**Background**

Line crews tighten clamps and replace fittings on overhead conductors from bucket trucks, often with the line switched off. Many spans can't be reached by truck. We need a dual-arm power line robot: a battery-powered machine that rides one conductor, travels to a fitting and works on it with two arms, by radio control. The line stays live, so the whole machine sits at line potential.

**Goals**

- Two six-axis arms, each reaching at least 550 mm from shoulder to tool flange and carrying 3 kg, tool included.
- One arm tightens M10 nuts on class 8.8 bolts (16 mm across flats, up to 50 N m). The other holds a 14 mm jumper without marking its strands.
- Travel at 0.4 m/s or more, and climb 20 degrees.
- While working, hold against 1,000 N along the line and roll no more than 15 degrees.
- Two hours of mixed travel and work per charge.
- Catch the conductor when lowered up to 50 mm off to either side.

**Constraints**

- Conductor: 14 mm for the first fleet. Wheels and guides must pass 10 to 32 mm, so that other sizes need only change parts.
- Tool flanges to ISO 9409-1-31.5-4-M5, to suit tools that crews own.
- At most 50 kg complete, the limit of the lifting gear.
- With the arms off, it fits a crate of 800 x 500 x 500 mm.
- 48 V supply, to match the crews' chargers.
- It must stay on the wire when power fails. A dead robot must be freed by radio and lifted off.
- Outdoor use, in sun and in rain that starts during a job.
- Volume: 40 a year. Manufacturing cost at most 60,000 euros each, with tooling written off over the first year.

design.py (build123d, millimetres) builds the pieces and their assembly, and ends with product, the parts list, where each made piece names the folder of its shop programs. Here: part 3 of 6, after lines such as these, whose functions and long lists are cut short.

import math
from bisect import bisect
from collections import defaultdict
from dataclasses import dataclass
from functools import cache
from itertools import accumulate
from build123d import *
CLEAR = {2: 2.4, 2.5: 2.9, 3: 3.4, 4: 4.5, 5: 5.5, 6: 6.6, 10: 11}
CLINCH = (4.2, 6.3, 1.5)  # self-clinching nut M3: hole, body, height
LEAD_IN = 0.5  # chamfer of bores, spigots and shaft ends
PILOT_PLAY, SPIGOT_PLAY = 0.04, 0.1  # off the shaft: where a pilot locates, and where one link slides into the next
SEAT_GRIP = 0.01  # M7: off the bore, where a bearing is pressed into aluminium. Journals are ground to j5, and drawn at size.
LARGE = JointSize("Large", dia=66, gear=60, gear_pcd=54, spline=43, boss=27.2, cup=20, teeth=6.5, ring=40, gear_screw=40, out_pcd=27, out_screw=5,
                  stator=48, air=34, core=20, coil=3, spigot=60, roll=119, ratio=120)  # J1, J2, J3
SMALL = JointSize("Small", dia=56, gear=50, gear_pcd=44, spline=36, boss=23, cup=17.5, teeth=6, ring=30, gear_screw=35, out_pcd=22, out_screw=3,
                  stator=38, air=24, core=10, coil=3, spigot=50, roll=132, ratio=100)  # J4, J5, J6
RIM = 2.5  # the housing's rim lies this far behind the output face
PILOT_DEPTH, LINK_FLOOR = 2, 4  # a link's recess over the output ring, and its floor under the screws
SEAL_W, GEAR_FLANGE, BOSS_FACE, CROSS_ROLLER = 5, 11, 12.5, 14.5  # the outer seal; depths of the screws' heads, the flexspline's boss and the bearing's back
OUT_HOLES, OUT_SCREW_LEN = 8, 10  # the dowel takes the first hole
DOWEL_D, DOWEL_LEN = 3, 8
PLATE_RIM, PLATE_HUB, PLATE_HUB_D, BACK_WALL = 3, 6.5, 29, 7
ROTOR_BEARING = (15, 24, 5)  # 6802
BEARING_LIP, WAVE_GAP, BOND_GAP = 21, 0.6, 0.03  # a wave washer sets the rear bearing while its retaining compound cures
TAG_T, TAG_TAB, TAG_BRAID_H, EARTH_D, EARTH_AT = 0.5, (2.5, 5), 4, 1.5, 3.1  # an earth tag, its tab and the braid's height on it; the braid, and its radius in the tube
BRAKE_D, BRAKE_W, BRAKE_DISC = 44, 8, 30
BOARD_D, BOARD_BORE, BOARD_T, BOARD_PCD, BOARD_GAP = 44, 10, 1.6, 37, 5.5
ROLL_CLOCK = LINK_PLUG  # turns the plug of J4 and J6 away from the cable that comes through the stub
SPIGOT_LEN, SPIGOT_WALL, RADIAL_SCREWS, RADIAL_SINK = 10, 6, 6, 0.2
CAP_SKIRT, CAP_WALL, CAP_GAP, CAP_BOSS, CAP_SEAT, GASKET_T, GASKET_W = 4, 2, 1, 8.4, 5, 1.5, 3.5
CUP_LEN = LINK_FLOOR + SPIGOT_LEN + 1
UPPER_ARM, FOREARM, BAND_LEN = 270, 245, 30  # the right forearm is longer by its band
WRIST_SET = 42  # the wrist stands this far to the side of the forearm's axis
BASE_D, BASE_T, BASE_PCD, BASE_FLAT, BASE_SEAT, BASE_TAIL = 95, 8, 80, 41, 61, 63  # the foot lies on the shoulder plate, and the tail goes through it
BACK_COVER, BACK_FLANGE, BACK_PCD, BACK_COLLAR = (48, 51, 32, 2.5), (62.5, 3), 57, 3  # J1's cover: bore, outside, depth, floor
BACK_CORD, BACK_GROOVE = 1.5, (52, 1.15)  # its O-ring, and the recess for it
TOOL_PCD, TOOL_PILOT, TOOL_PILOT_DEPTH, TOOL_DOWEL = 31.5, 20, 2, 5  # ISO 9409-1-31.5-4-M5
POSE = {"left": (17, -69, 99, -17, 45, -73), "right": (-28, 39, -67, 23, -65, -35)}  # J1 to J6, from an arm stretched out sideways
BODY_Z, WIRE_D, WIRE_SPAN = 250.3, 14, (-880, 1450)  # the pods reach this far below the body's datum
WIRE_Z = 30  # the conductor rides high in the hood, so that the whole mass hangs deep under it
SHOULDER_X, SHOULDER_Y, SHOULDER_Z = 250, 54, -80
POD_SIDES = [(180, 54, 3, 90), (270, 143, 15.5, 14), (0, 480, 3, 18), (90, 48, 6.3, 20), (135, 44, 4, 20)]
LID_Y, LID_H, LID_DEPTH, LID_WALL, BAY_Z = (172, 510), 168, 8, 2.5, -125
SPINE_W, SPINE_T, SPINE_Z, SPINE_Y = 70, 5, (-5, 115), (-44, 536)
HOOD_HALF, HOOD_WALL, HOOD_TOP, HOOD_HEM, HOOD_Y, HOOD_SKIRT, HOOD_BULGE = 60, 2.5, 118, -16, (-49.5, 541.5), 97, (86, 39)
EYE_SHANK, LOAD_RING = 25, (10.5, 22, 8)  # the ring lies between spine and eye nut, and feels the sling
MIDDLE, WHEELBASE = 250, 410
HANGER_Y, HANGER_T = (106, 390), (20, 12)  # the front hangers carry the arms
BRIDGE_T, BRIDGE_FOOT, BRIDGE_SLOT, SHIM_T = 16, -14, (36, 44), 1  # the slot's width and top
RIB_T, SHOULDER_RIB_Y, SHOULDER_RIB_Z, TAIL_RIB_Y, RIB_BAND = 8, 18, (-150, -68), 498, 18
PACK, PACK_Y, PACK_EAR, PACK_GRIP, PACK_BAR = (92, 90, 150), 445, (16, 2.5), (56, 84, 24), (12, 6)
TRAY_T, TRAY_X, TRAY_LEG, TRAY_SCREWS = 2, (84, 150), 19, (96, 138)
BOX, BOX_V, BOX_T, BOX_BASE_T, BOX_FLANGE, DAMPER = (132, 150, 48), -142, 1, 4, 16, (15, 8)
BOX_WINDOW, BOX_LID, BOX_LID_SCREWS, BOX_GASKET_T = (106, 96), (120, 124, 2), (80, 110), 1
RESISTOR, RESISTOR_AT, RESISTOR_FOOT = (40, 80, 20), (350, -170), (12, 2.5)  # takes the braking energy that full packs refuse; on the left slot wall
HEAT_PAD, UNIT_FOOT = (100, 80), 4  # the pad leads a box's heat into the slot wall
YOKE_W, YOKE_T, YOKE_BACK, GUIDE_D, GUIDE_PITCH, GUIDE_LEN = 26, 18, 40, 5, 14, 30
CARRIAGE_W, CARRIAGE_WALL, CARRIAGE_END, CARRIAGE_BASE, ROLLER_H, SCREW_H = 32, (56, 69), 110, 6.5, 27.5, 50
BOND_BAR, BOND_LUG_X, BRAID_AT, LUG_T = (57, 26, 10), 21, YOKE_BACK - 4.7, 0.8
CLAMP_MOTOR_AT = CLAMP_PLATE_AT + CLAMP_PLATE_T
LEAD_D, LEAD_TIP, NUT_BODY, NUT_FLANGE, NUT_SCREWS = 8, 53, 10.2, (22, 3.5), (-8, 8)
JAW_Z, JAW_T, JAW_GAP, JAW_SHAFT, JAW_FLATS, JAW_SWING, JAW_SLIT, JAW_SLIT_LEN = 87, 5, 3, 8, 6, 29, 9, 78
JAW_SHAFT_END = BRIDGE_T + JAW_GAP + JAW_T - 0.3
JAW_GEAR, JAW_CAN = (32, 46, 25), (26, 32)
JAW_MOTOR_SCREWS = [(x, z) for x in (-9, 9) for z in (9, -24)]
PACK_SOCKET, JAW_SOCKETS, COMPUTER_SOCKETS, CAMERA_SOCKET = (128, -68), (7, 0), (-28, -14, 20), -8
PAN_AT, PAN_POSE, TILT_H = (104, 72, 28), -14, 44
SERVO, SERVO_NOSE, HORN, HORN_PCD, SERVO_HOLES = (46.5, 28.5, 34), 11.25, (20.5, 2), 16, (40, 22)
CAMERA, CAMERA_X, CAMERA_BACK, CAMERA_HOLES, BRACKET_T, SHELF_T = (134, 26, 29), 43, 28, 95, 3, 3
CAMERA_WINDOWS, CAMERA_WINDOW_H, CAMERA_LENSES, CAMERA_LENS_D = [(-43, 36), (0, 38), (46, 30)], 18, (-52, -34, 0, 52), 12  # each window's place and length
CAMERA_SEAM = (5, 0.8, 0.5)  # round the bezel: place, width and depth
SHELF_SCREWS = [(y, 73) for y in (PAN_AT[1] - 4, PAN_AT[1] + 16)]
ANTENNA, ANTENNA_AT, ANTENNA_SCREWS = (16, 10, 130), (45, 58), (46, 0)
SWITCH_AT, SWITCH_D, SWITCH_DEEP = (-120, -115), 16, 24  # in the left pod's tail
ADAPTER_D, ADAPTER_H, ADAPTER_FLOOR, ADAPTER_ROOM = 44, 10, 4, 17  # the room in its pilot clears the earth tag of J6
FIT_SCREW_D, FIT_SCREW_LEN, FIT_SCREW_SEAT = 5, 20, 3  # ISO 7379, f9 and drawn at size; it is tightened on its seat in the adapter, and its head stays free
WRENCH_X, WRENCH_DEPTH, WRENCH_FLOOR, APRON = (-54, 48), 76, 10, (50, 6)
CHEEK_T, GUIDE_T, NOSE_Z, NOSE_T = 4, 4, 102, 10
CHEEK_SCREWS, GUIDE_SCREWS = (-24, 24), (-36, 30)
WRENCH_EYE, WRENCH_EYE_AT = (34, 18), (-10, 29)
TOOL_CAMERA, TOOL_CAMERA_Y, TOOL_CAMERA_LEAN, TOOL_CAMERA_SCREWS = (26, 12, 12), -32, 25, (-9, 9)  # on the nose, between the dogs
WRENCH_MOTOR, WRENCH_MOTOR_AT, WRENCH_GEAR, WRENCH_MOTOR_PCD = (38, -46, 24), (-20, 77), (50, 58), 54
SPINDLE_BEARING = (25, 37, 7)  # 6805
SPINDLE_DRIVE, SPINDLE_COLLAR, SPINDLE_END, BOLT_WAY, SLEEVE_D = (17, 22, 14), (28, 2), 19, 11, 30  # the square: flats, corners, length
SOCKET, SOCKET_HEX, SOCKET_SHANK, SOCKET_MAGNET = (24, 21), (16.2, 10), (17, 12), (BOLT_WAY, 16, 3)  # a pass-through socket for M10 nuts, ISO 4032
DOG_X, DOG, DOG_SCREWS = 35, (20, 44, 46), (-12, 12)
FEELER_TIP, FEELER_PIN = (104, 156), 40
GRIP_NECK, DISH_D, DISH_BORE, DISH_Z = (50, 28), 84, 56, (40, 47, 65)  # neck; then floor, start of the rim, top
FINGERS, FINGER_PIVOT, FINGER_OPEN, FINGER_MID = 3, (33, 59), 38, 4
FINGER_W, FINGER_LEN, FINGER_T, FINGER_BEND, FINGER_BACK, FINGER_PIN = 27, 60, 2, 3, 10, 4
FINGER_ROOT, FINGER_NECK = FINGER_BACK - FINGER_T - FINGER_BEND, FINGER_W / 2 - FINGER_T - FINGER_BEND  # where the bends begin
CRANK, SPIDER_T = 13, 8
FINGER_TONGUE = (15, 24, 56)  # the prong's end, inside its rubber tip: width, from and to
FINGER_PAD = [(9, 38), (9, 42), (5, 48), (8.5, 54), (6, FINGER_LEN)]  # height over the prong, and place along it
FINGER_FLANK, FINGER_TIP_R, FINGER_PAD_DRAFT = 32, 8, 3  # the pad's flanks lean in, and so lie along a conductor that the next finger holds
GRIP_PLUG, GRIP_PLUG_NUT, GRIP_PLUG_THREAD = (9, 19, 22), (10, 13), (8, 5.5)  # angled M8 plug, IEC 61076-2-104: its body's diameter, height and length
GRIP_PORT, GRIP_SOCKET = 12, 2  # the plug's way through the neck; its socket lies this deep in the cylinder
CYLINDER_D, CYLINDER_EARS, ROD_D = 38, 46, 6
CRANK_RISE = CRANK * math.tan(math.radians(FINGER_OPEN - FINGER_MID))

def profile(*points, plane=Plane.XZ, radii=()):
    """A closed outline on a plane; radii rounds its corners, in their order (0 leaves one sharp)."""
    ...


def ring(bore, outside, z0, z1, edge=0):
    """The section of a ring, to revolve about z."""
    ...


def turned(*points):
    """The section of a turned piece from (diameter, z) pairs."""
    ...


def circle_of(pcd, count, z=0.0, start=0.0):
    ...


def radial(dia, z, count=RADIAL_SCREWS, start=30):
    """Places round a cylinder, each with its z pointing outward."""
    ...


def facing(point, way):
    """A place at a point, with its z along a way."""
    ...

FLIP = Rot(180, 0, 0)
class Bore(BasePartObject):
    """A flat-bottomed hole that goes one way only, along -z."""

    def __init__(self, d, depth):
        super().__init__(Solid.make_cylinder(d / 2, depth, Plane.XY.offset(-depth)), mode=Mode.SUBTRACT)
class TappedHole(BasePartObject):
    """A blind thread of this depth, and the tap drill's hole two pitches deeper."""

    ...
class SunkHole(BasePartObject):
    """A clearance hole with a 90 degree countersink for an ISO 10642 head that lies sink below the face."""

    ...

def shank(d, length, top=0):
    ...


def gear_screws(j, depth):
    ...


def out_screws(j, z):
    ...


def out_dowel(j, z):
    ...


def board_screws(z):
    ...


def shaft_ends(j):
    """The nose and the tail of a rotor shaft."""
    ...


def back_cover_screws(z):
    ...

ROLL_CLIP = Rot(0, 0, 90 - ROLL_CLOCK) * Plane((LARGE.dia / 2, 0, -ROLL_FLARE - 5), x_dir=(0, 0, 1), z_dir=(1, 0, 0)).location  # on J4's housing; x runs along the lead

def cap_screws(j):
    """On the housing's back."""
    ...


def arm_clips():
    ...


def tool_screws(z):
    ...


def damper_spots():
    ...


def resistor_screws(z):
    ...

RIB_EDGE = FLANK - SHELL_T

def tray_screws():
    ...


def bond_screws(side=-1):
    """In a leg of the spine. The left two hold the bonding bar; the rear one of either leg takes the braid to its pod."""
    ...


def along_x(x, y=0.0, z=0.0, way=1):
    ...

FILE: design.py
@cache
def make_lead_screw():
    with BuildPart() as screw:
        revolve(ring(0, LEAD_D, LEAD_TIP - CLAMP_MOTOR_AT, 14, LEAD_IN))
    return screw.part

@cache
def make_lead_nut():
    with BuildPart() as nut:
        revolve(turned((LEAD_D + 0.1, NUT_FLANGE[1]), (NUT_FLANGE[0], NUT_FLANGE[1]), (NUT_FLANGE[0], 0), (NUT_BODY, 0), (NUT_BODY, -10), (LEAD_D + 0.1, -10)))
        with Locations([(x, 0, NUT_FLANGE[1]) for x in NUT_SCREWS]):
            Bore(CLEAR[3], NUT_FLANGE[1])
    return nut.part


def jaw_d(play):
    with BuildSketch() as hole:
        Circle(JAW_SHAFT / 2 + play)
        Rectangle(JAW_SHAFT + 2, JAW_FLATS + 2 * play, mode=Mode.INTERSECT)
    return hole.sketch


@cache
def make_safety_jaw():
    """A hook that passes under a conductor of 32, and on behind the bridge's fork: no gap is left. Its pivot lies over its seat, so a pull doesn't open it."""
    corners = [(11, 10), (-11, 10), (-11, -20), (-32, -60), (-32, -101), (26, -101), (26, -87), (18, -87), (8, -89), (-18, -89), (-18, -64), (11, -8)]
    with BuildPart() as jaw:
        extrude(profile(*corners, plane=Plane.XY, radii=(8, 8, 20, 30, 14, 6, 2, 10, 10, 8, 20, 15)), JAW_T / 2, both=True)
        extrude(jaw_d(0.12), JAW_T, both=True, mode=Mode.SUBTRACT)
    return jaw.part


@cache
def make_jaw_motor():
    """Double-worm gearmotor; z = 0 on its face, the can lies behind it."""
    with BuildPart() as case:
        with Locations((0, 15, 0)):
            Box(*JAW_GEAR, align=(Align.CENTER, Align.MAX, Align.MAX))
        with Locations((0, 0, -JAW_GEAR[2])):
            Cylinder(JAW_CAN[0] / 2, JAW_CAN[1], align=(Align.CENTER, Align.CENTER, Align.MAX))
        Bore(JAW_SHAFT + 0.1, 14.1)
        with Locations(JAW_MOTOR_SCREWS):
            Bore(3, 6)
        with Locations([Pos(side * JAW_SOCKETS[0], JAW_SOCKETS[1], -JAW_GEAR[2] - JAW_CAN[1]) * FLIP for side in (-1, 1)]):
            Bore(6, 1)
    return case.part


@cache
def make_jaw_motor_shaft():
    with BuildPart() as shaft:
        revolve(ring(0, JAW_SHAFT, -14, BRIDGE_T + JAW_GAP))
        extrude(Plane.XY.offset(BRIDGE_T + JAW_GAP) * jaw_d(0), JAW_T - 0.3)
        with Locations((0, 0, JAW_SHAFT_END)):
            Bore(3, 9)
    return shaft.part


BOND_BAR_AT = Pos(0, MIDDLE, WIRE_Z + CARRIAGE_WALL[0])


@cache
def make_bond_bar():
    """Stands out from the spine's left leg; guides the bonding wheel's yoke."""
    long, wide, high = BOND_BAR
    with BuildPart() as bar:
        with BuildSketch():
            with Locations((SPINE_T - SPINE_W / 2, 0)):
                RectangleRounded(long, wide, 2, align=(Align.MIN, Align.CENTER))
        extrude(amount=high)
        with Locations([(side * GUIDE_PITCH / 2, 0, high) for side in (-1, 1)]):
            Bore(GUIDE_D + 0.1, high)
        with Locations([BOND_BAR_AT.inverse() * place * Pos(0, 0, -SPINE_T) for place in bond_screws()]):
            TappedHole(4, 10)
        with Locations((BOND_LUG_X, 0, high)):
            Bore(3, high)
    return bar.part


# ---------------------------------------------------------------- supply and electronics


@cache
def make_battery_pack():
    """x runs aft, z out of the flank; z = 0 on the ribs' edges. It is drawn out by the bar across the recess in its face."""
    deep, wide, high = PACK
    with BuildPart() as pack:
        with BuildSketch(Plane.XY.offset(PACK_EAR[1])):
            with Locations((PACK_Y, 0)):
                RectangleRounded(wide, high, 5)
        extrude(amount=-deep)
        with BuildSketch():
            with Locations(((HANGER_Y[1] + TAIL_RIB_Y) / 2, 0)):
                RectangleRounded(TAIL_RIB_Y - HANGER_Y[1] + 12, PACK_EAR[0], 4)
        extrude(amount=PACK_EAR[1])
        with BuildSketch(Plane.XY.offset(PACK_EAR[1])):
            with Locations((PACK_Y, 0)):
                RectangleRounded(*PACK_GRIP[:2], 8)
        extrude(amount=-PACK_GRIP[2], mode=Mode.SUBTRACT)
        with BuildSketch(Plane.XZ):
            with Locations((PACK_Y, PACK_EAR[1])):
                RectangleRounded(*PACK_BAR, 2, align=(Align.CENTER, Align.MAX))
        extrude(amount=PACK_GRIP[1] / 2, both=True)
        with Locations([(y, 0, PACK_EAR[1]) for y in (HANGER_Y[1], TAIL_RIB_Y)]):
            Bore(CLEAR[4], PACK_EAR[1])
        with Locations([facing((PACK_Y - wide / 2, side * (PACK_SOCKET[1] - BAY_Z), PACK_SOCKET[0] - RIB_EDGE), (-1, 0, 0)) for side in (-1, 1)]):  # a socket for either pod
            Bore(12, 2)
    return pack.part


def bent(points, t, width, plane=Plane.XZ, inner=None):
    """Sheet of thickness t along a line of square corners, which runs on the sheet's right-hand face. The inner radius is t, unless given."""
    ways = [((b[0] - a[0]) / math.dist(a, b), (b[1] - a[1]) / math.dist(a, b)) for a, b in zip(points, points[1:])]
    before, after = [ways[0], *ways], [*ways, ways[-1]]
    turns = [p[0] * q[1] - p[1] * q[0] for p, q in zip(before, after)]
    other = [(x - t * (p[1] + q[1] * abs(turn)), y + t * (p[0] + q[0] * abs(turn))) for (x, y), p, q, turn in zip(points, before, after, turns)]
    middle = (inner or t) + t / 2
    radii = [middle + t * turn / 2 if turn else 0 for turn in turns] + [middle - t * turn / 2 if turn else 0 for turn in reversed(turns)]
    return Solid.extrude(profile(*points, *reversed(other), plane=plane.offset(-width / 2), radii=radii).face(), plane.z_dir * width)


TRAY_SPAN = TAIL_RIB_Y - RIB_T / 2 - HANGER_Y[1] - HANGER_T[1] / 2


@cache
def make_battery_tray():
    """x across the pod, y along the conductor; z = 0 under the pack."""
    half, width = TRAY_SPAN / 2, TRAY_X[1] - TRAY_X[0]
    with BuildPart() as tray:
        add(bent([(half, -TRAY_LEG), (half, 0), (-half, 0), (-half, -TRAY_LEG)], TRAY_T, width, Plane.YZ))
        with Locations([facing((x - sum(TRAY_X) / 2, half, z - BAY_Z + PACK[2] / 2), (0, 1, 0)) for x, z in tray_screws()]):
            Bore(CLEAR[4], TRAY_SPAN)
    return tray.part


def box_screws():
    return [(u - MIDDLE, v - BOX_V) for u, v in damper_spots()]


def unit_screws(size, at):
    """The corner holes of a board or a cased unit in an electronics box."""
    return [(at[0] + a * (size[0] / 2 - 4.5), at[1] + b * (size[1] / 2 - 4.5)) for a in (-1, 1) for b in (-1, 1)]


MAIN_UNIT, MAIN_AT, SIDE_UNIT, SIDE_AT, POST_H = (120, 80), (0, 5), (120, 34), (0, -54), 6
CABLE_SLOT = (112, 16, 26)  # in a box's upper end: length, width, height over the base


def box_lid_screws(z):
    return [(a * BOX_LID_SCREWS[0] / 2, b * BOX_LID_SCREWS[1] / 2, z) for a in (-1, 1) for b in (-1, 1)]


@cache
def make_box_base():
    with BuildPart() as base:
        with BuildSketch():
            RectangleRounded(BOX[0], BOX[1] + 2 * BOX_FLANGE, 4)
            with Locations(box_screws()):
                Circle(CLEAR[4] / 2, mode=Mode.SUBTRACT)
            with Locations(unit_screws(MAIN_UNIT, MAIN_AT) + unit_screws(SIDE_UNIT, SIDE_AT)):
                Circle(1.5, mode=Mode.SUBTRACT)
        extrude(amount=BOX_BASE_T)
    return base.part


@cache
def make_heat_pad():
    """Soft gap filler, 9 thick, squeezed to the dampers' height."""
    with BuildPart() as pad:
        Box(*HEAT_PAD, DAMPER[1], align=(Align.CENTER, Align.CENTER, Align.MAX))
    return pad.part


@cache
def make_box_cover():
    """With its base and lid, a Faraday cage; a braid bonds it to the frame. Its seams are closed with conductive sealant, which is not drawn"""
    (wide, long, high), t = BOX, BOX_T
    half, end, flat = wide / 2, long / 2, 4 * t
    with BuildPart() as cover:
        add(bent([(end + BOX_FLANGE, t), (end, t), (end, high), (-end, high), (-end, t), (-end - BOX_FLANGE, t)], t, wide - flat - 2 * t, Plane.YZ))
        add(bent([(half, 0.5), (half, high), (-half, high), (-half, 0.5)], t, long - flat - 2 * t))
        with Locations([(x, y, t) for x, y in box_screws()]):
            Bore(CLEAR[4], t)
        with BuildSketch(Plane.XZ.offset(-end)):
            with Locations((0, CABLE_SLOT[2])):
                SlotOverall(*CABLE_SLOT[:2])
        extrude(amount=t, mode=Mode.SUBTRACT)
        with BuildSketch(Plane.XY.offset(high)):
            RectangleRounded(*BOX_WINDOW, 6)
            with Locations(box_lid_screws(0)):
                Circle(CLINCH[0] / 2)
        extrude(amount=-t, mode=Mode.SUBTRACT)
    return cover.part


@cache
def make_box_lid(gasket=False):
    """Over the fuses and plugs; it comes out through the pod's service window. Its gasket has the same outline."""
    with BuildPart() as lid:
        with BuildSketch():
            RectangleRounded(*BOX_LID[:2], 8)
            with Locations(box_lid_screws(0)):
                Circle(CLEAR[3] / 2, mode=Mode.SUBTRACT)
            if gasket:
                RectangleRounded(*BOX_WINDOW, 6, mode=Mode.SUBTRACT)
        extrude(amount=GASKET_T if gasket else BOX_LID[2])
    return lid.part


@cache
def make_clinch_nut():
    hole, body, high = CLINCH
    with BuildPart() as nut:
        revolve(turned((3, -0.9), (hole, -0.9), (hole, 0), (body, 0), (body, high), (3, high)))
    return nut.part


@cache
def make_box_grommet(side):
    """A split rubber block that fills the box's slot, and closes round each lead."""
    with BuildPart() as block:
        add(make_grommet(*CABLE_SLOT[:2], BOX_T))
        with BuildSketch(Plane.XY.offset(-BOX_T / 2)):
            SlotOverall(CABLE_SLOT[0] - 2, CABLE_SLOT[1] - 2)
            for x, d in slot_leads(side):
                with Locations((x, 0)):
                    Circle(d / 2, mode=Mode.SUBTRACT)
        extrude(amount=BOX_T / 2 + 1.2, both=True)
    return block.part


@cache
def make_grommet(length, width, panel):
    """z = 0 and z = -panel are the faces that it grips."""
    with BuildPart() as grommet:
        for grow, z, height in ((3, 0, 1.2), (0, -panel, panel), (3, -panel - 1.2, 1.2), (-3, -panel - 1.2, panel + 2.4)):
            with BuildSketch(Plane.XY.offset(z)):
                SlotOverall(length + grow, width + grow) if length > width else Circle((width + grow) / 2)
            extrude(amount=height, mode=Mode.ADD if grow >= 0 else Mode.SUBTRACT)
    return grommet.part


@cache
def make_cased_unit(size, high):
    """Computer, radio or converter: a case that gives its heat to its base, with a foot along each end."""
    with BuildPart() as unit:
        with BuildSketch():
            RectangleRounded(*size, 3)
        extrude(amount=UNIT_FOOT)
        Box(size[0] - 18, size[1], high, align=(Align.CENTER, Align.CENTER, Align.MIN))
        with Locations([(x, 0, high) for x in range(-42, 43, 12)]):
            Box(7, size[1], 8, mode=Mode.SUBTRACT)
        with Locations([(x, y, UNIT_FOOT) for x, y in unit_screws(size, (0, 0))]):
            Bore(CLEAR[3], UNIT_FOOT)
    return unit.part


@cache
def make_braking_resistor():
    """z = 0 on the slot wall, which takes its heat."""
    (wide, long, high), (ear, foot), above = RESISTOR, RESISTOR_FOOT, (Align.CENTER, Align.CENTER, Align.MIN)
    with BuildPart() as case:
        Box(wide, long, foot, align=above)
        Box(wide, long - 2 * ear, high, align=above)
        with Locations(resistor_screws(foot)):
            Bore(CLEAR[4], foot)
    return case.part


@cache
def make_power_board():
    with BuildPart() as board:
        with BuildSketch():
            RectangleRounded(*MAIN_UNIT, 3)
            with Locations(unit_screws(MAIN_UNIT, (0, 0))):
                Circle(1.6, mode=Mode.SUBTRACT)
        extrude(amount=BOARD_T)
    return board.part


@cache
def make_post(d, across, length, stud, sides=6):
    """A stud below z = 0 and a thread in the top: a hexagon pillar, or (no sides) a rubber damper."""
    with BuildPart() as post:
        with BuildSketch():
            RegularPolygon(across / 2, sides, major_radius=False) if sides else Circle(across / 2)
        extrude(amount=length)
        revolve(turned((0, 0), *shank(d, stud)))
        with Locations((0, 0, length)):
            Bore(d, min(length - 1.5, 11))
    return post.part


@cache
def make_nut(d, across, high):
    with BuildPart() as nut:
        with BuildSketch():
            RegularPolygon(across / 2, 6, major_radius=False)
            Circle(d / 2, mode=Mode.SUBTRACT)
        extrude(amount=high)
        revolve(turned((0, 0), (across, 0), (1.2 * across, 0.077 * across), (1.2 * across, high - 0.077 * across), (across, high), (0, high)), mode=Mode.INTERSECT)
    return nut.part


@cache
def make_insert(d, length):
    with BuildPart() as insert:
        revolve(ring(d, d + 1, -length, 0))
    return insert.part


@cache
def make_gland():
    with BuildPart() as gland:
        revolve(turned((6, -8), (12, -8), (12, 5.5), (16.7, 5.5), (16.7, 16), (15.9, 17), (12, 22), (6, 22)))
        add(make_nut(12, 15, 3.5))
    return gland.part


@cache
def make_eye_bolt():  # DIN 580 M10
    with BuildPart() as eye:
        revolve(turned((0, 8), (20, 8), (25, 4), (25, 0), *shank(10, EYE_SHANK)))
        with Locations(Pos(0, 0, 22.5) * Rot(0, 90, 0)):
            Torus(17.5, 5)
    return eye.part


@cache
def make_main_switch():
    with BuildPart() as switch:
        revolve(turned((0, 1.5), (SWITCH_D, 1.5), (SWITCH_D + 3, 0.5), (SWITCH_D + 3, 0), (SWITCH_D, 0), (SWITCH_D, -12), (SWITCH_D - 3, -12), (SWITCH_D - 3, -SWITCH_DEEP), (0, -SWITCH_DEEP)))
    return switch.part


@cache
def make_stop_button():
    with BuildPart() as button:
        revolve(turned((0, 28), (24, 27), (38, 22), (40, 17), (20, 15), (20, 6), (29, 5), (29, 0), (22, 0), (22, -12), (19, -12), (19, -30), (0, -30)))
    return button.part


# ---------------------------------------------------------------- camera head and antennas


def servo_screws(z):
    return [(SERVO[0] / 2 - SERVO_NOSE + a * SERVO_HOLES[0] / 2, b * SERVO_HOLES[1] / 2, z) for a in (-1, 1) for b in (-1, 1)]


def horn_screws(z):
    return circle_of(HORN_PCD, 4, z, 45)


@cache
def make_servo():
    """z = 0 on its back; the tail points along x."""
    with BuildPart() as case:
        with BuildSketch():
            with Locations((SERVO[0] / 2 - SERVO_NOSE, 0)):
                RectangleRounded(SERVO[0], SERVO[1], 2)
        extrude(amount=SERVO[2])
        with Locations((0, 0, SERVO[2])):
            Bore(HORN[0] + 0.1, 4.1)
        with Locations([Pos(spot) * FLIP for spot in servo_screws(0)]):
            Bore(2.5, 5)
    return case.part


@cache
def make_servo_horn():
    with BuildPart() as horn:
        revolve(ring(0, HORN[0], SERVO[2] - 4, SERVO[2] + HORN[1]))
        with Locations(horn_screws(SERVO[2] + HORN[1])):
            Bore(2, 5)
    return horn.part


@cache
def make_camera_shelf():
    """On the hood's side. The origin is the pan axis, on the shelf's top; x points away from the hood."""
    wall, t = HOOD_HALF - PAN_AT[0], SHELF_T
    with BuildPart() as shelf:
        add(bent([(wall, 53), (wall, -t), (SERVO[1] / 2 + 3, -t)], t, 52, Plane.XZ.offset(-12)))
        with Locations([Rot(0, 0, 90) * Pos(spot) for spot in servo_screws(0)]):
            Bore(CLEAR[2.5], t)
        with Locations([facing((wall + t, y - PAN_AT[1], z - PAN_AT[2]), (1, 0, 0)) for y, z in SHELF_SCREWS]):
            Bore(CLEAR[4], t)
    return shelf.part


TILT_FRAME = Plane((SERVO[2] / 2, 0, TILT_H), x_dir=(0, 1, 0), z_dir=(-1, 0, 0)).location  # the tilt servo's back, from the pan horn


@cache
def make_pan_bracket():
    t, wall = BRACKET_T, SERVO[2] / 2 + BRACKET_T
    with BuildPart() as bracket:
        add(bent([(-13, 0), (wall, 0), (wall, TILT_H + SERVO[1] / 2 + 2)], t, 52, Plane.XZ.offset(-12)))
        with Locations(horn_screws(t)):
            Bore(CLEAR[2], t)
        with Locations([TILT_FRAME * Pos(spot) for spot in servo_screws(0)]):
            Bore(CLEAR[2.5], t)
    return bracket.part


def camera_screws(y):
    return [facing((CAMERA_X + side * CAMERA_HOLES / 2, y, 0), (0, 1, 0)) for side in (-1, 1)]


@cache
def make_camera_bracket():
    """The origin is where the pan and tilt axes meet."""
    t, ear = BRACKET_T, -SERVO[2] / 2 - HORN[1]
    with BuildPart() as bracket:
        add(bent([(ear - t, 13), (ear - t, -CAMERA_BACK), (CAMERA_X + CAMERA_HOLES / 2 + 8, -CAMERA_BACK)], t, 26, Plane.XY))
        with Locations([along_x(ear) * spot for spot in horn_screws(0)]):
            Bore(CLEAR[2], t)
        with Locations(camera_screws(t - CAMERA_BACK)):
            Bore(CLEAR[4], t)
    return bracket.part


@cache
def make_camera():
    """A bezel with three windows closes the case's front."""
    front, (behind, wide, deep), corner_r = Plane((CAMERA_X, -CAMERA_BACK - CAMERA[1], 0), x_dir=(1, 0, 0), z_dir=(0, -1, 0)), CAMERA_SEAM, 11
    with BuildPart() as camera:
        with BuildSketch(front):
            RectangleRounded(CAMERA[0], CAMERA[2], corner_r)
        extrude(amount=-CAMERA[1])
        chamfer(camera.edges().group_by(Axis.Y)[0], 1.2)
        fillet(camera.edges().group_by(Axis.Y)[-1], 3)
        with BuildSketch(front.offset(-behind)):
            RectangleRounded(CAMERA[0], CAMERA[2], corner_r)
            RectangleRounded(CAMERA[0] - 2 * deep, CAMERA[2] - 2 * deep, corner_r - deep, mode=Mode.SUBTRACT)
        extrude(amount=-wide, mode=Mode.SUBTRACT)
        with BuildSketch(front):
            for x, length in CAMERA_WINDOWS:
                with Locations((x, 0)):
                    SlotOverall(length, CAMERA_WINDOW_H)
        extrude(amount=-1.5, mode=Mode.SUBTRACT)
        with Locations([front.location * Pos(x, 0) for x in CAMERA_LENSES]):
            Bore(CAMERA_LENS_D, 3)
        with Locations(camera_screws(-CAMERA_BACK)):
            Bore(4, 7.5)
    return camera.part


@cache
def make_blade_antenna():
    """z = 0 on the hood's nose; it hangs along -y."""
    wide, thick, long = ANTENNA
    with BuildPart() as blade:
        top = ANTENNA_AT[1]
        extrude(profile((-wide / 2, top), (-wide / 2, top - 0.7 * long), (-3, top - long), (3, top - long), (wide / 2, top - 0.7 * long), (wide / 2, top), plane=Plane.XY, radii=(5, 30, 2.5, 2.5, 30, 5)), thick, dir=(0, 0, 1))
        chamfer(blade.edges().group_by(Axis.Z)[-1], 1.5)
        with Locations([(0, z, thick) for z in ANTENNA_SCREWS]):
            Bore(CLEAR[3], thick)
            Bore(6.2, 4)
    return blade.part


@cache
def make_stub_antenna():
    with BuildPart() as stub:
        revolve(turned((0, 50), (6, 50), (9, 47), (9, 0), *shank(6, 9)))
    return stub.part


@cache
def make_conductor():
    with BuildPart() as wire:
        with BuildSketch(Plane.XZ.offset(-WIRE_SPAN[1])):
            Circle(WIRE_D / 2)
        extrude(amount=WIRE_SPAN[1] - WIRE_SPAN[0])
    return wire.part


# ---------------------------------------------------------------- wrench head

WRENCH_MID, WRENCH_W = sum(WRENCH_X) / 2, WRENCH_X[1] - WRENCH_X[0]


def adapter_screws(*reach):
    """On the -y and the +y side of a tool's adapter, this far from its axis."""
    return [facing((0, side * r, ADAPTER_H / 2), (0, side, 0)) for side, r in zip((-1, 1), reach)]


@cache
def make_tool_adapter():
    """Stays on the flange, ISO 9409-1-31.5-4-M5, and is the spigot for either tool."""
    pilot, d = TOOL_PILOT - PILOT_PLAY, ADAPTER_D - PILOT_PLAY
    with BuildPart() as adapter:
        revolve(turned((0, 0), (ADAPTER_ROOM, 0), (ADAPTER_ROOM, -TOOL_PILOT_DEPTH), (pilot - 1, -TOOL_PILOT_DEPTH), (pilot, LEAD_IN - TOOL_PILOT_DEPTH), (pilot, 0),
                       (d, 0), (d, ADAPTER_H - LEAD_IN), (d - 1, ADAPTER_H), (0, ADAPTER_H)))
        with Locations(tool_screws(ADAPTER_H)):
            Bore(CLEAR[5], ADAPTER_H)
            Bore(9, ADAPTER_H - ADAPTER_FLOOR)
        with Locations((TOOL_PCD / 2, 0, ADAPTER_H)):
            Bore(TOOL_DOWEL, ADAPTER_H)
        with Locations(adapter_screws(d / 2, d / 2)):
            TappedHole(4, 12.5)
        with Locations(adapter_screws(ADAPTER_D / 2)):
            Bore(FIT_SCREW_D, FIT_SCREW_SEAT)
    return adapter.part


def frame_threads(z):
    """In the edges of the wrench's base and nose: for both cheeks and the guide plate."""
    sides = [facing((x, y, z), (way, 0, 0)) for x, way in zip(WRENCH_X, (-1, 1)) for y in CHEEK_SCREWS]
    with Locations(sides + [facing((x, WRENCH_DEPTH / 2, z), (0, 1, 0)) for x in GUIDE_SCREWS]):
        TappedHole(4, 8.5)


def eye_screws(y):
    return [facing((WRENCH_EYE_AT[0] + side * (WRENCH_EYE[0] / 2 + 6), y, WRENCH_EYE_AT[1]), (0, -1, 0)) for side in (-1, 1)]


@cache
def make_wrench_base():
    """An angle: the floor goes over the adapter, the apron holds the driver."""
    near = -WRENCH_DEPTH / 2
    with BuildPart() as base:
        with Locations((WRENCH_MID, near, 0)):
            Box(WRENCH_W, WRENCH_DEPTH, WRENCH_FLOOR, align=(Align.CENTER, Align.MIN, Align.MIN))
            Box(WRENCH_W, APRON[1], APRON[0], align=(Align.CENTER, Align.MIN, Align.MIN))
        revolve(turned((0, 0), (ADAPTER_D + 1, 0), (ADAPTER_D, LEAD_IN), (ADAPTER_D, WRENCH_FLOOR), (0, WRENCH_FLOOR)), mode=Mode.SUBTRACT)
        with BuildSketch(Plane.XZ.offset(-near)):
            with Locations(WRENCH_EYE_AT):
                RectangleRounded(*WRENCH_EYE, 3.5)
        extrude(amount=-APRON[1], mode=Mode.SUBTRACT)
        with Locations(eye_screws(near)):
            SunkHole(3, APRON[1])
        for place, hole in zip(adapter_screws(-near, -near), (FIT_SCREW_D, CLEAR[4])):
            with Locations(place):
                Bore(hole, 1 - near - ADAPTER_D / 2)
        frame_threads(WRENCH_FLOOR / 2)
    return base.part


@cache
def make_wrench_driver():
    """z = 0 behind the apron, through which its status window shows."""
    with BuildPart() as case:
        Box(WRENCH_EYE[0] + 20, WRENCH_EYE[1] + 6, 22, align=(Align.CENTER, Align.CENTER, Align.MAX))
        with BuildSketch():
            RectangleRounded(WRENCH_EYE[0] - 0.6, WRENCH_EYE[1] - 0.6, 3.5)
        extrude(amount=APRON[1] - 1)
        with Locations([(side * (WRENCH_EYE[0] / 2 + 6), 0) for side in (-1, 1)]):
            Bore(3, 7.5)
    return case.part


def tool_camera_screws(y, z):
    return [Pos(x, y, z) * FLIP for x in TOOL_CAMERA_SCREWS]


@cache
def make_tool_camera():
    """z = 0 on the nose. Its face leans toward the socket: it sees the socket's mouth, both dogs and the nut ahead of them."""
    (wide, deep, high), lean = TOOL_CAMERA, TOOL_CAMERA_LEAN
    rise = deep / 2 * math.tan(math.radians(lean))
    with BuildPart() as camera:
        extrude(profile((-deep / 2, 0), (deep / 2, 0), (deep / 2, high - rise), (-deep / 2, high + rise), plane=Plane.YZ), wide / 2, both=True)
        with Locations(Pos(0, 0, high) * Rot(-lean, 0, 0)):
            Bore(8, 1)
        with Locations(tool_camera_screws(0, 0)):
            Bore(3, 7.5)
    return camera.part


@cache
def make_wrench_cheek():
    """Drawn as y and z of the tool."""
    length = NOSE_Z + NOSE_T
    with BuildPart() as cheek:
        with BuildSketch():
            RectangleRounded(WRENCH_DEPTH, length, 3, align=(Align.CENTER, Align.MIN))
            with Locations((0, 32), (0, 76)):
                RectangleRounded(WRENCH_DEPTH - 30, 30, 8, mode=Mode.SUBTRACT)
        extrude(amount=CHEEK_T)
        with Locations([(y, z, CHEEK_T) for y in CHEEK_SCREWS for z in (WRENCH_FLOOR / 2, NOSE_Z + NOSE_T / 2)]):
            Bore(CLEAR[4], CHEEK_T)
    return cheek.part


def wrench_motor_screws(z):
    return circle_of(WRENCH_MOTOR_PCD, 4, z, 45)


@cache
def make_wrench_nose():
    seat, deep = SPINDLE_BEARING[1] - SEAT_GRIP, SPINDLE_BEARING[2]
    with BuildPart() as nose:
        with Locations((WRENCH_MID, 0, 0)):
            Box(WRENCH_W, WRENCH_DEPTH, NOSE_T, align=(Align.CENTER, Align.CENTER, Align.MIN))
        with Locations(FLIP):  # the gearmotor's face shuts the bearing in
            Bore(seat, deep)
            Bore(seat - 4, NOSE_T)
        with Locations(wrench_motor_screws(NOSE_T)):
            Bore(CLEAR[5], NOSE_T)
            Bore(9, NOSE_T / 2)
        with Locations([(side * DOG_X, y, NOSE_T) for side in (-1, 1) for y in DOG_SCREWS]):
            Bore(CLEAR[5], NOSE_T)
        with Locations(tool_camera_screws(TOOL_CAMERA_Y, 0)):
            Bore(CLEAR[3], NOSE_T)
        frame_threads(NOSE_T / 2)
    return nose.part


@cache
def make_wrench_dog():
    """Two of these reach past the socket, straddle the fitting and take the wrench's torque; their slopes lead it in."""
    wide, long, high = DOG
    with BuildPart() as dog:
        extrude(profile((-wide / 2, 0), (wide / 2, 0), (wide / 2, high), (-wide / 2 + 6, high), (-wide / 2, high - 6), radii=(0, 0, 2, 2, 4)), long / 2, both=True)
        with Locations([Pos(0, y) * FLIP for y in DOG_SCREWS]):
            TappedHole(5, 11.5)
    return dog.part


@cache
def make_guide_plate():
    """Drawn as x and z of the tool: it braces the head, its V leaves the socket in view from above, and a feeler reaches out to the right."""
    left, right, (tip_x, tip_z) = WRENCH_X[0] - CHEEK_T, WRENCH_X[1] + CHEEK_T, FEELER_TIP
    corners = [(left, -1), (right, -1), (right + 18, 2), (right + 4, 18), (right + 4, 118), (tip_x + 9, tip_z - 2), (tip_x + 1, tip_z + 9), (46, 136), (30, 143), (0, 114), (-36, 143), (left, 128)]
    with BuildPart() as plate:
        extrude(profile(*corners, plane=Plane.XY, radii=(3, 0, 3, 10, 10, 4, 4, 8, 4, 8, 4, 6)), GUIDE_T, dir=(0, 0, 1))
        with Locations([(x, z, GUIDE_T) for x in GUIDE_SCREWS for z in (WRENCH_FLOOR / 2, NOSE_Z + NOSE_T / 2)] + [(*FEELER_TIP, GUIDE_T), (0, ADAPTER_H / 2, GUIDE_T)]):
            Bore(CLEAR[4], GUIDE_T)
    return plate.part


@cache
def make_feeler_pin():
    with BuildPart() as pin:
        revolve(turned((0, 0), (7, 0), (8, -LEAD_IN), (8, 2 - FEELER_PIN), (5, -FEELER_PIN), (0, -FEELER_PIN)))
        TappedHole(4, 8.5)
    return pin.part


SLEEVE_Z = (-SPINDLE_COLLAR[1] - SPINDLE_DRIVE[2] - 3, -SPINDLE_COLLAR[1] - 0.1)


@cache
def make_wrench_motor():
    """A worm stage, its can lying across, and two planetary stages; z = 0 on its face."""
    (d, left, right), (y, z), (wide, high) = WRENCH_MOTOR, WRENCH_MOTOR_AT, WRENCH_GEAR
    with BuildPart() as case:
        with BuildSketch():
            RectangleRounded(wide, wide, 4)
        extrude(amount=-high)
        revolve(along_x(0, y, z - NOSE_Z) * ring(0, d, left, right, 2), Axis((0, y, z - NOSE_Z), (1, 0, 0)))
        Bore(SLEEVE_D + 0.1, 0.1 - SLEEVE_Z[0])
        with Locations(wrench_motor_screws(0)):
            Bore(5, 9)
    return case.part


@cache
def make_wrench_motor_output():
    square = SPINDLE_DRIVE[0] + 0.1
    with BuildPart() as sleeve:
        revolve(ring(0, SLEEVE_D, *SLEEVE_Z))
        Box(square, square, -2 * SLEEVE_Z[0] - 4, mode=Mode.SUBTRACT)
    return sleeve.part


SOCKET_SCREW = facing((0, SOCKET_SHANK[0] / 2 + 4, (NOSE_T + SPINDLE_END) / 2), (0, 1, 0))


@cache
def make_wrench_spindle():
    """z = 0 on the gearmotor's face. Its collar is shut in between bearing and gearmotor, and a bolt's end passes up its bore."""
    (journal, _, width), (square, corners, long), (collar, thick) = SPINDLE_BEARING, SPINDLE_DRIVE, SPINDLE_COLLAR
    tail, nose, across, floor = -thick - long, journal - 0.4, SOCKET_SHANK[0] + 0.1, SPINDLE_END - SOCKET_SHANK[1] - 0.5
    with BuildPart() as spindle:
        revolve(turned((BOLT_WAY, tail), (corners - 2, tail), (corners, tail + 1), (corners, -thick), (collar, -thick), (collar, 0), (journal, 0), (journal, width), (nose, width + 1),
                       (nose, SPINDLE_END - LEAD_IN), (nose - 1, SPINDLE_END), (across + 0.4, SPINDLE_END), (across + 0.4, floor - 2), (BOLT_WAY, floor - 2)))
        with BuildSketch(Plane.XY.offset(tail)):
            Circle(collar / 2)
            Rectangle(square, square, mode=Mode.SUBTRACT)
        extrude(amount=long, mode=Mode.SUBTRACT)
        with BuildSketch(Plane.XY.offset(floor)):
            RegularPolygon(across / 2, 6, major_radius=False)
        extrude(amount=SPINDLE_END, mode=Mode.SUBTRACT)
        with Locations(SOCKET_SCREW):
            Bore(4, 5)
    return spindle.part


MAGNET_Z = SOCKET[1] - SOCKET_HEX[1] - SOCKET_MAGNET[2]


@cache
def make_socket():
    """z = 0 on the spindle's end. A ring magnet behind the hexagon keeps a loose nut."""
    (d, long), (across, deep) = SOCKET, SOCKET_HEX
    with BuildPart() as socket:
        revolve(ring(0, d, 0, long, 0.8))
        with BuildSketch():
            RegularPolygon(SOCKET_SHANK[0] / 2, 6, major_radius=False)
        extrude(amount=-SOCKET_SHANK[1])
        with BuildSketch(Plane.XY.offset(long)):
            RegularPolygon(across / 2, 6, major_radius=False)
        extrude(amount=-deep, mode=Mode.SUBTRACT)
        revolve(turned((0, long), (across + 4, long), (across - 1, long - 1.5), (0, long - 1.5)), mode=Mode.SUBTRACT)
        with Locations((0, 0, long)):
            Bore(SOCKET_MAGNET[1] + 0.1, long - MAGNET_Z)
            Bore(BOLT_WAY, long + SOCKET_SHANK[1])
    return socket.part


# ---------------------------------------------------------------- gripper


def round_fingers():
    return [Rot(0, 0, 360 * k / FINGERS) for k in range(FINGERS)]


def cylinder_screws(z):
    return circle_of(CYLINDER_EARS, FINGERS, z, 180 / FINGERS)


GRIP_LEAD_PLACE = Rot(0, 0, -90) * along_x(GRIP_NECK[0] / 2, 0, 18)
GRIP_PLUG_PLACE = GRIP_LEAD_PLACE * Pos(0, 0, (CYLINDER_D - GRIP_NECK[0]) / 2 - GRIP_SOCKET)


@cache
def make_gripper_body():
    """A neck round the adapter and the electric cylinder, and a dish that carries the fingers' pins."""
    (neck, neck_end), (floor, rim, top), (pivot_r, pivot_z) = GRIP_NECK, DISH_Z, FINGER_PIVOT
    with BuildPart() as body:
        revolve(turned((ADAPTER_D, LEAD_IN), (ADAPTER_D + 1, 0), (neck, 0), (neck, neck_end), (DISH_D, rim), (DISH_D, top - 1), (DISH_D - 2, top), (DISH_BORE, top), (DISH_BORE, floor),
                       (CYLINDER_D + 0.2, floor), (CYLINDER_D + 0.2, ADAPTER_H + 0.5), (ADAPTER_D, ADAPTER_H + 0.5)))
        for turn in round_fingers():
            with Locations(turn * Pos(0, 0, rim)):
                Box(DISH_D, FINGER_W + 1.6, top, align=(Align.MIN, Align.CENTER, Align.MIN), mode=Mode.SUBTRACT)
            with Locations(turn * facing((pivot_r, DISH_D / 2, pivot_z), (0, 1, 0))):
                Bore(FINGER_PIN - 0.02, DISH_D)
        with Locations(adapter_screws(neck / 2, neck / 2)):
            SunkHole(4, 6, RADIAL_SINK)
        with Locations(cylinder_screws(floor)):
            TappedHole(3, 7)
        with Locations(GRIP_LEAD_PLACE):
            Bore(GRIP_PORT, (neck - CYLINDER_D) / 2 + GRIP_SOCKET)
    return body.part


@cache
def make_grip_cylinder():
    """A flat hollow motor turns the nut through one planetary stage; the rod is the screw, and runs up its middle.

    Its socket is sunk into its side, so it slides down the body's bore; the plug follows through the port.
    """
    floor = DISH_Z[0]
    with BuildPart() as case:
        revolve(ring(0, CYLINDER_D, ADAPTER_H + 0.5, floor + 2))
        with BuildSketch(Plane.XY.offset(floor)):
            with Locations([place * Pos(-3, 0) for place in cylinder_screws(0)]):
                SlotCenterToCenter(6, 7)
        extrude(amount=2)
        with Locations((0, 0, floor + 2)):
            Bore(ROD_D + 0.1, floor - ADAPTER_H)
        with Locations(cylinder_screws(floor + 2)):
            Bore(CLEAR[3], 2)
        with Locations(GRIP_PLUG_PLACE * FLIP):
            Bore(GRIP_PORT - 1, GRIP_SOCKET + 1)
        with Locations(GRIP_PLUG_PLACE):
            Bore(GRIP_PLUG_THREAD[0], GRIP_PLUG_THREAD[1] + 1.5)
    return case.part


@cache
def make_grip_plug():
    (d, high, long), (nut, nut_len) = GRIP_PLUG, GRIP_PLUG_NUT
    with BuildPart() as plug:
        revolve(turned((0, high + d / 2), (d, high + d / 2), (d, nut_len), (nut, nut_len), (nut, 0), *shank(*GRIP_PLUG_THREAD)))
        with BuildSketch(Plane.XZ):
            with Locations((0, high)):
                Circle(d / 2 - 0.5)
        extrude(amount=long, taper=2)
    return plug.part

SPIDER_Z = FINGER_PIVOT[1] + CRANK_RISE


@cache
def make_grip_rod():
    top = SPIDER_Z - SPIDER_T / 2
    with BuildPart() as rod:
        revolve(ring(0, ROD_D, ADAPTER_H + 2 + 2 * CRANK_RISE, top))
        with Locations((0, 0, top)):
            Bore(3, 7)
    return rod.part


@cache
def make_spider():
    """On the rod's end; a pin across each arm runs in the slots of a finger."""
    r, wide = FINGER_PIVOT[0] - CRANK, FINGER_W - 2 * FINGER_T - 0.6
    with BuildPart() as spider:
        with BuildSketch():
            with Locations(round_fingers()):
                Rectangle(r + 3.5, wide, align=(Align.MIN, Align.CENTER))
        extrude(amount=SPIDER_T / 2, both=True)
        fillet([e for e in spider.edges().filter_by(Axis.Z) if math.hypot(e.center().X, e.center().Y) < r], 2.2)
        with Locations((0, 0, SPIDER_T / 2)):
            Bore(CLEAR[3], SPIDER_T)
        with Locations([turn * facing((r, wide / 2, 0), (0, 1, 0)) for turn in round_fingers()]):
            Bore(FINGER_PIN - 0.02, wide)
    return spider.part


def on_crank(length):
    return -length * math.cos(math.radians(FINGER_MID)), -length * math.sin(math.radians(FINGER_MID))


FINGER_EAR = [(FINGER_ROOT, -6), (-CRANK - 8, -6), (-CRANK - 8, 3.5), (0, 9), (FINGER_ROOT, 9)]
FINGER_EAR_RADII = (0, 4, 4, 6, 0)
FINGER_SIDE = [(FINGER_NECK, -6), (FINGER_NECK, 12), (FINGER_W / 2, 16), (FINGER_W / 2, FINGER_TONGUE[1]), *[(FINGER_TONGUE[0] / 2, z) for z in FINGER_TONGUE[1:]]]
FINGER_SIDE_RADII = [0, 1, 2, 0, 1.5, 4]


def finger_blade():
    """On the prong's back."""
    return profile(*FINGER_SIDE, *[(-y, z) for y, z in reversed(FINGER_SIDE)], plane=Plane.YZ.offset(FINGER_BACK), radii=FINGER_SIDE_RADII + FINGER_SIDE_RADII[::-1])


def finger_ear():
    """Seen along the pins, with the pivot's hole and the crank's slot."""
    with BuildSketch() as ear:
        add(profile(*FINGER_EAR, plane=Plane.XY, radii=FINGER_EAR_RADII))
        Circle(FINGER_PIN / 2 + 0.12, mode=Mode.SUBTRACT)
        with Locations(on_crank(CRANK + 1.3)):
            SlotCenterToCenter(3.2, FINGER_PIN + 0.24, rotation=FINGER_MID, mode=Mode.SUBTRACT)
    return ear.sketch


@cache
def make_finger():
    """A flat prong with two ears folded inward. The origin is its pivot, z runs along the prong."""
    half, t, root = FINGER_W / 2, FINGER_T, FINGER_ROOT
    with BuildPart() as finger:
        extrude(finger_blade(), t, dir=(-1, 0, 0))
        add(bent([(root - 0.5, -half), (FINGER_BACK, -half), (FINGER_BACK, half), (root - 0.5, half)], t, 15, Plane.XY.offset(1.5), FINGER_BEND) & Solid.make_box(9, 40, 40, Plane((root, -20, -20))))
        for y in (half, t - half):
            extrude(Plane.XZ.offset(-y) * finger_ear(), t, dir=(0, -1, 0))
    return finger.part


@cache
def make_finger_pad():
    """A moulded tip in 80 Shore A, bonded round the prong's tongue, so that no steel meets the work. The three tips close to 9 across, and the notch takes a conductor."""
    back, start, half = FINGER_BACK, FINGER_TONGUE[1], FINGER_W / 2
    face, high = back - FINGER_T, FINGER_T + max(FINGER_PAD)[0]
    crest = half - high * math.tan(math.radians(FINGER_FLANK))
    with BuildPart() as pad:
        extrude(profile((-half, 0), (half, 0), (half, FINGER_LEN), (-half, FINGER_LEN), plane=Plane.YZ.offset(back), radii=(0, 0, FINGER_TIP_R, FINGER_TIP_R)), -high, taper=FINGER_PAD_DRAFT)
        extrude(profile((back, start), (face, start), *[(face - over, z) for over, z in FINGER_PAD], (back, FINGER_LEN), radii=(0, 0, 1, 1, 2, 1, 1)), half, both=True, mode=Mode.INTERSECT)
        extrude(profile((back, -half), (back, half), (back - high, crest), (back - high, -crest), plane=Plane.XY), FINGER_LEN, dir=(0, 0, 1), mode=Mode.INTERSECT)
        extrude(finger_blade(), FINGER_T, dir=(-1, 0, 0), mode=Mode.SUBTRACT)
    return pad.part


# ---------------------------------------------------------------- layout: where each copy goes, and in which order

PLACES, BODIES = defaultdict(list), defaultdict(list)
JOINS, JOINTS, COUPLES, DRIVES, STOPS, LOOPS, FOLLOWERS, SPRINGS, CABLES, TOOLS = ([] for _ in range(10))
ROBOT = Pos(0, 0, BODY_Z)
LINE = ROBOT * Pos(0, 0, WIRE_Z)
SIDES = {"left": -1, "right": 1}
UP, DOWN = (0, 0, 1), (0, 0, -1)


def point(place, *local):
    return [round(v, 3) for v in (place * Pos(*local or (0, 0, 0))).position]


def way(place, local=UP):
    return [round(v, 6) for v in ((place * Pos(local)).position - place.position).normalized()]


def copy_of(piece, place, body):
    PLACES[piece].append(place)
    BODIES[body].append(name := f"{piece}-{len(PLACES[piece])}")
    return name


class Steps(list):
    """The order of assembly of the robot, or of a group that is built aside."""

    def unit(self, parts, place, come=UP, travel=60):
        """Pieces, each with its body, that share a place and go in together. come: where from, in that place's axes."""
        names = [copy_of(piece, place * (turn[0] if turn else Location()), body) for piece, body, *turn in parts]
        self.append({"put": names, "from": way(place, come), "travel": travel})
        return names

    def put(self, piece, place, body, come=UP, travel=60):
        return self.unit([(piece, body)], place, come, travel)[0]

    def several(self, piece, places, body, travel=35):
        """Screws and the like, each along its own z; parallel ones share a step."""
        names, by_way = [], defaultdict(list)
        for place in places:
            names.append(copy_of(piece, place, body))
            by_way[tuple(round(v, 4) + 0.0 for v in way(place))].append(names[-1])
        self.extend({"put": put, "from": list(come), "travel": travel} for come, put in by_way.items())
        return names

    def group(self, name, steps, come, travel=80):
        self.extend([{"group": name, "steps": steps}, {"put": ["@" + name], "from": come, "travel": travel}])


def on(place, spots):
    return [place * (spot if isinstance(spot, Location) else Pos(*spot)) for spot in spots]


def join(first, second, how):
    JOINS.append([first, second, how])


def joint(name, kind, parent, child, place, span=None, axis=UP, **more):
    JOINTS.append({"name": name, "type": kind, "on": parent, "moves": child, "at": point(place), "axis": way(place, axis), **({"range": list(span)} if span else {}), **more})


def drive(name, by, rated, peak, speed, brake=True):
    DRIVES.append({"joint": name, "by": list(by), "rated": rated, "peak": peak, "speed": speed, "brake": brake})


def bearing(steps, kind, place, fixed, turning, come=UP, travel=70):
    """Returns the outer and the inner ring."""
    return steps.unit([(f"{kind} bearing outer ring", fixed), (f"{kind} bearing inner ring", turning)], place, come, travel)


def radial_screws(steps, dia, place, body):
    steps.several("Countersunk screw M3x8", on(place, radial(dia - 2 * RADIAL_SINK, 0)), body, 12)


# Range from the stretched arm, rated and peak torque, speed. The peak of J1 to J3 is the reducer's limit.
# There are no hard stops. The controller ends each range, and keeps the links off the pods, which J2 and J3 reach in some poses.
AXES = [(175, 50, 70, 120), (130, 50, 70, 120), (135, 30, 70, 150), (175, 10, 28, 180), (120, 10, 28, 180), (180, 10, 28, 180)]


def joint_module(name, j, housing, place, out, fixed, output):
    """One joint, built into its housing. place: the housing's frame; out: the output's; fixed, output: their bodies."""
    steps, size, rotor = Steps(), j.name, f"{name} rotor"
    back, turn, (nose, tail) = back_of(j, place), place.inverse() * out, shaft_ends(j)
    shell = steps.put(housing, place, fixed)
    steps.put("Wave washer", place * Pos(0, 0, -j.wall - ROTOR_BEARING[2] - WAVE_GAP), fixed, travel=90)
    rear_outer, rear_inner = bearing(steps, "Rotor", place * Pos(0, 0, -j.wall - ROTOR_BEARING[2]), fixed, rotor, travel=90)
    stator = steps.put(f"{size} stator", place, fixed, travel=80)

    aside = Steps()
    shaft = aside.put(f"{size} rotor shaft", place, rotor)
    magnets = aside.put(f"{size} magnet rotor", place, rotor)
    bush = aside.put("Tube bush", place * Pos(0, 0, tail), rotor, DOWN, 10)
    steps.group(rotor, aside, way(place), 100)
    aside = Steps()
    plate = aside.put(f"{size} adapter plate", place, fixed)
    front_outer, front_inner = bearing(aside, "Rotor", place * Pos(0, 0, -j.gear_len - PLATE_HUB), fixed, rotor, DOWN, 10)
    steps.group(f"{name} adapter", aside, way(place), 55)

    aside = Steps()
    generator = aside.put(f"{size} wave generator", place, rotor)
    inner_seal = aside.put("Tube seal", place * Pos(0, 0, nose) * FLIP, rotor, DOWN, 10)
    steps.group(f"{name} generator", aside, way(place), 50)
    steps.put(f"{size} circular spline", place, fixed, travel=50)
    steps.put(f"{size} gear spacer", place, fixed, travel=45)
    aside = Steps()  # the dowel is pressed in while the cup is open: an anvil stands under its boss, and the rollers take no force
    ring_, flexspline, _ = aside.unit([(f"{size} output ring", output, turn), (f"{size} flexspline", output, turn), (f"{size} output bearing outer ring", fixed)], place)
    dowel = aside.put("Dowel 3x8", out * out_dowel(j, 3.5 - DOWEL_LEN), output, travel=10)
    steps.group(f"{name} output", aside, way(place), 50)
    steps.several(f"Gear screw M3x{j.gear_screw}", on(place, gear_screws(j, GEAR_FLANGE)), fixed, 55)
    seal = steps.put(f"{size} lip seal", place * Pos(0, 0, -RIM), fixed, travel=15)
    tube = steps.put(f"{size} cable tube", out, output, DOWN, 120)

    steps.unit([("Brake", fixed), ("Brake disc", rotor)], back, travel=45)
    motor_ring = steps.put("Motor encoder ring", back, rotor, travel=35)
    output_ring = steps.put("Output encoder ring", back, output, travel=35)
    steps.several("Board spacer", on(back, board_screws(BRAKE_W)), fixed)
    steps.put("Driver board", back * Pos(0, 0, BOARD_UNDER), fixed, travel=35)
    tagged_screws(steps, "Cap screw M3x20", 3, on(back, board_screws(BOARD_UNDER + BOARD_T)), back * BOARD_TAG, fixed)

    for pair in ((rear_inner, shaft), (front_outer, plate), (front_inner, shaft), (bush, shaft), (inner_seal, generator), (seal, shell), (dowel, ring_)):
        join(*pair, "press")
    for pair in ((stator, shell), (rear_outer, shell), (magnets, shaft), (generator, shaft), (motor_ring, shaft), (tube, ring_), (output_ring, tube)):
        join(*pair, "glue")
    joint(rotor, "hinge", fixed, rotor, place * Pos(0, 0, -j.stack_end))
    COUPLES.append({"follows": rotor, "drive": name, "ratio": -j.ratio, "between": [generator, flexspline], "unit": True})
    drive(name, (stator, magnets), *AXES[int(name[-1]) - 1][1:])
    joint_leads(j, back, fixed)
    return steps


def tagged_screws(steps, screw, d, seats, tag, body):
    """A set of screws, with an earth tag under one of them."""
    steps.put(f"Earth tag M{d}", tag, body, travel=35)
    steps.several(screw, [seat * Pos(0, 0, TAG_T * ((seat.position - tag.position).length < d)) for seat in seats], body)


def cap(steps, j, place, body, housing):
    back = place * Pos(0, 0, -j.back) * FLIP
    gasket = steps.put(f"{j.name} cap gasket", back, body, travel=45)
    join(gasket, housing, "glue")
    steps.put(f"{j.name} cap", back, body, travel=45)
    steps.several("Cap screw M3x10", on(back, [(x, y, CAP_SEAT) for x, y in cap_screws(j)]), body, 45)


def output_screws(steps, j, out, body, housing, bushed=None):
    """housing: the body and the frame of the joint's fixed side, from which the braid comes. bushed: the link, if the cable goes on through its floor."""
    seats, (fixed, place) = on(out, out_screws(j, LINK_FLOOR)), housing
    on_board = back_of(j, place) * BOARD_TAG
    tag = min(seats, key=lambda seat: (seat.position - on_board.position).length)
    tagged_screws(steps, f"Output screw M{j.out_screw}x{OUT_SCREW_LEN}", j.out_screw, seats, tag, body)
    cable(EARTH_D, off_the_tag(fixed, on_board, 3, BOARD_PCD) + off_the_tag(body, tag, j.out_screw, j.out_pcd)[::-1], "green plastic", 3)
    if bushed:
        join(steps.put("Cable bush", out, body, travel=10), bushed, "press")


@cache
def arm_frames(side):
    """The base's frame and those of the six links: z runs along the link, x along the bending axes."""
    q = POSE[side]
    frames = [ROBOT * Plane((SIDES[side] * SHOULDER_X, SHOULDER_Y, SHOULDER_Z), x_dir=UP, z_dir=(SIDES[side], 0, 0)).location]
    wrist = Pos(-WRIST_SET, 0, FOREARM + (BAND_LEN if side == "right" else 0))
    for move in (Rot(0, 0, q[0]), Rot(q[1], 0, 0), Pos(0, 0, UPPER_ARM) * Rot(q[2], 0, 0), Rot(0, 0, q[3]), wrist * Rot(q[4], 0, 0), Rot(0, 0, q[5])):
        frames.append(frames[-1] * move)
    return frames


def corner(frame, j, stub):
    """The frame of a joint in a corner housing, whose stub points along (1) or against (-1) the link."""
    return frame * Plane((j.reach, 0, 0), x_dir=(0, 0, stub), z_dir=(1, 0, 0)).location


J1_FACE = Pos(0, 0, -LARGE.stub - CUP_LEN)
ROLL = {4: Pos(0, 0, LARGE.roll), 6: Pos(0, 0, SMALL.roll)}


def links(side):
    return ["frame", *(f"{side} {link}" for link in ("shoulder", "upper arm", "elbow", "forearm", "wrist", "tool"))]


def base_frame(side):
    return arm_frames(side)[0] * J1_FACE * Rot(0, 0, SIDES[side] * (POD_SIDES[4][0] - 90))


def roll_frame(side, k):
    return arm_frames(side)[k - 1] * ROLL[k] * Rot(0, 0, ROLL_CLOCK)


def clips(side):
    """Each clip of a tool lead, with its link."""
    link = links(side)
    return [*((link[2], corner(arm_frames(side)[2], LARGE, 1) * seat) for seat in arm_clips()), (link[3], roll_frame(side, 4) * ROLL_CLIP)]


def forearm_frame(side):
    return arm_frames(side)[4] * Plane((0, 0, LARGE.roll + CUP_LEN + (BAND_LEN if side == "right" else 0)), x_dir=UP, z_dir=(0, 1, 0)).location


def arm_base(order, side):
    place, (_, _, deep, floor), aside = base_frame(side), BACK_COVER, Steps()
    steps, back = joint_module(f"{side} J1", LARGE, "Base housing", place, arm_frames(side)[1] * J1_FACE, "frame", links(side)[1]), back_of(LARGE, place)
    steps.put("Back cover O-ring", back * Pos(0, 0, BACK_GROOVE[1] / 2), "frame", travel=30)
    aside.put("Back cover", back, "frame")
    aside.put("Cable gland", back * Pos(0, 0, deep + floor), "frame", travel=15)  # its insert has a hole for each core
    aside.put("Gland nut", back * Pos(0, 0, deep) * FLIP, "frame", travel=40)
    steps.group(f"{side} back cover", aside, way(back), 30)
    steps.several("Cap screw M2.5x8", on(back, back_cover_screws(BACK_FLANGE[1])), "frame", 45)
    order.group(f"{side} J1", steps, way(place), 85)
    order.several("Cap screw M6x16", on(place, circle_of(BASE_PCD, 6, BASE_T - BASE_SEAT, 30)), "frame")
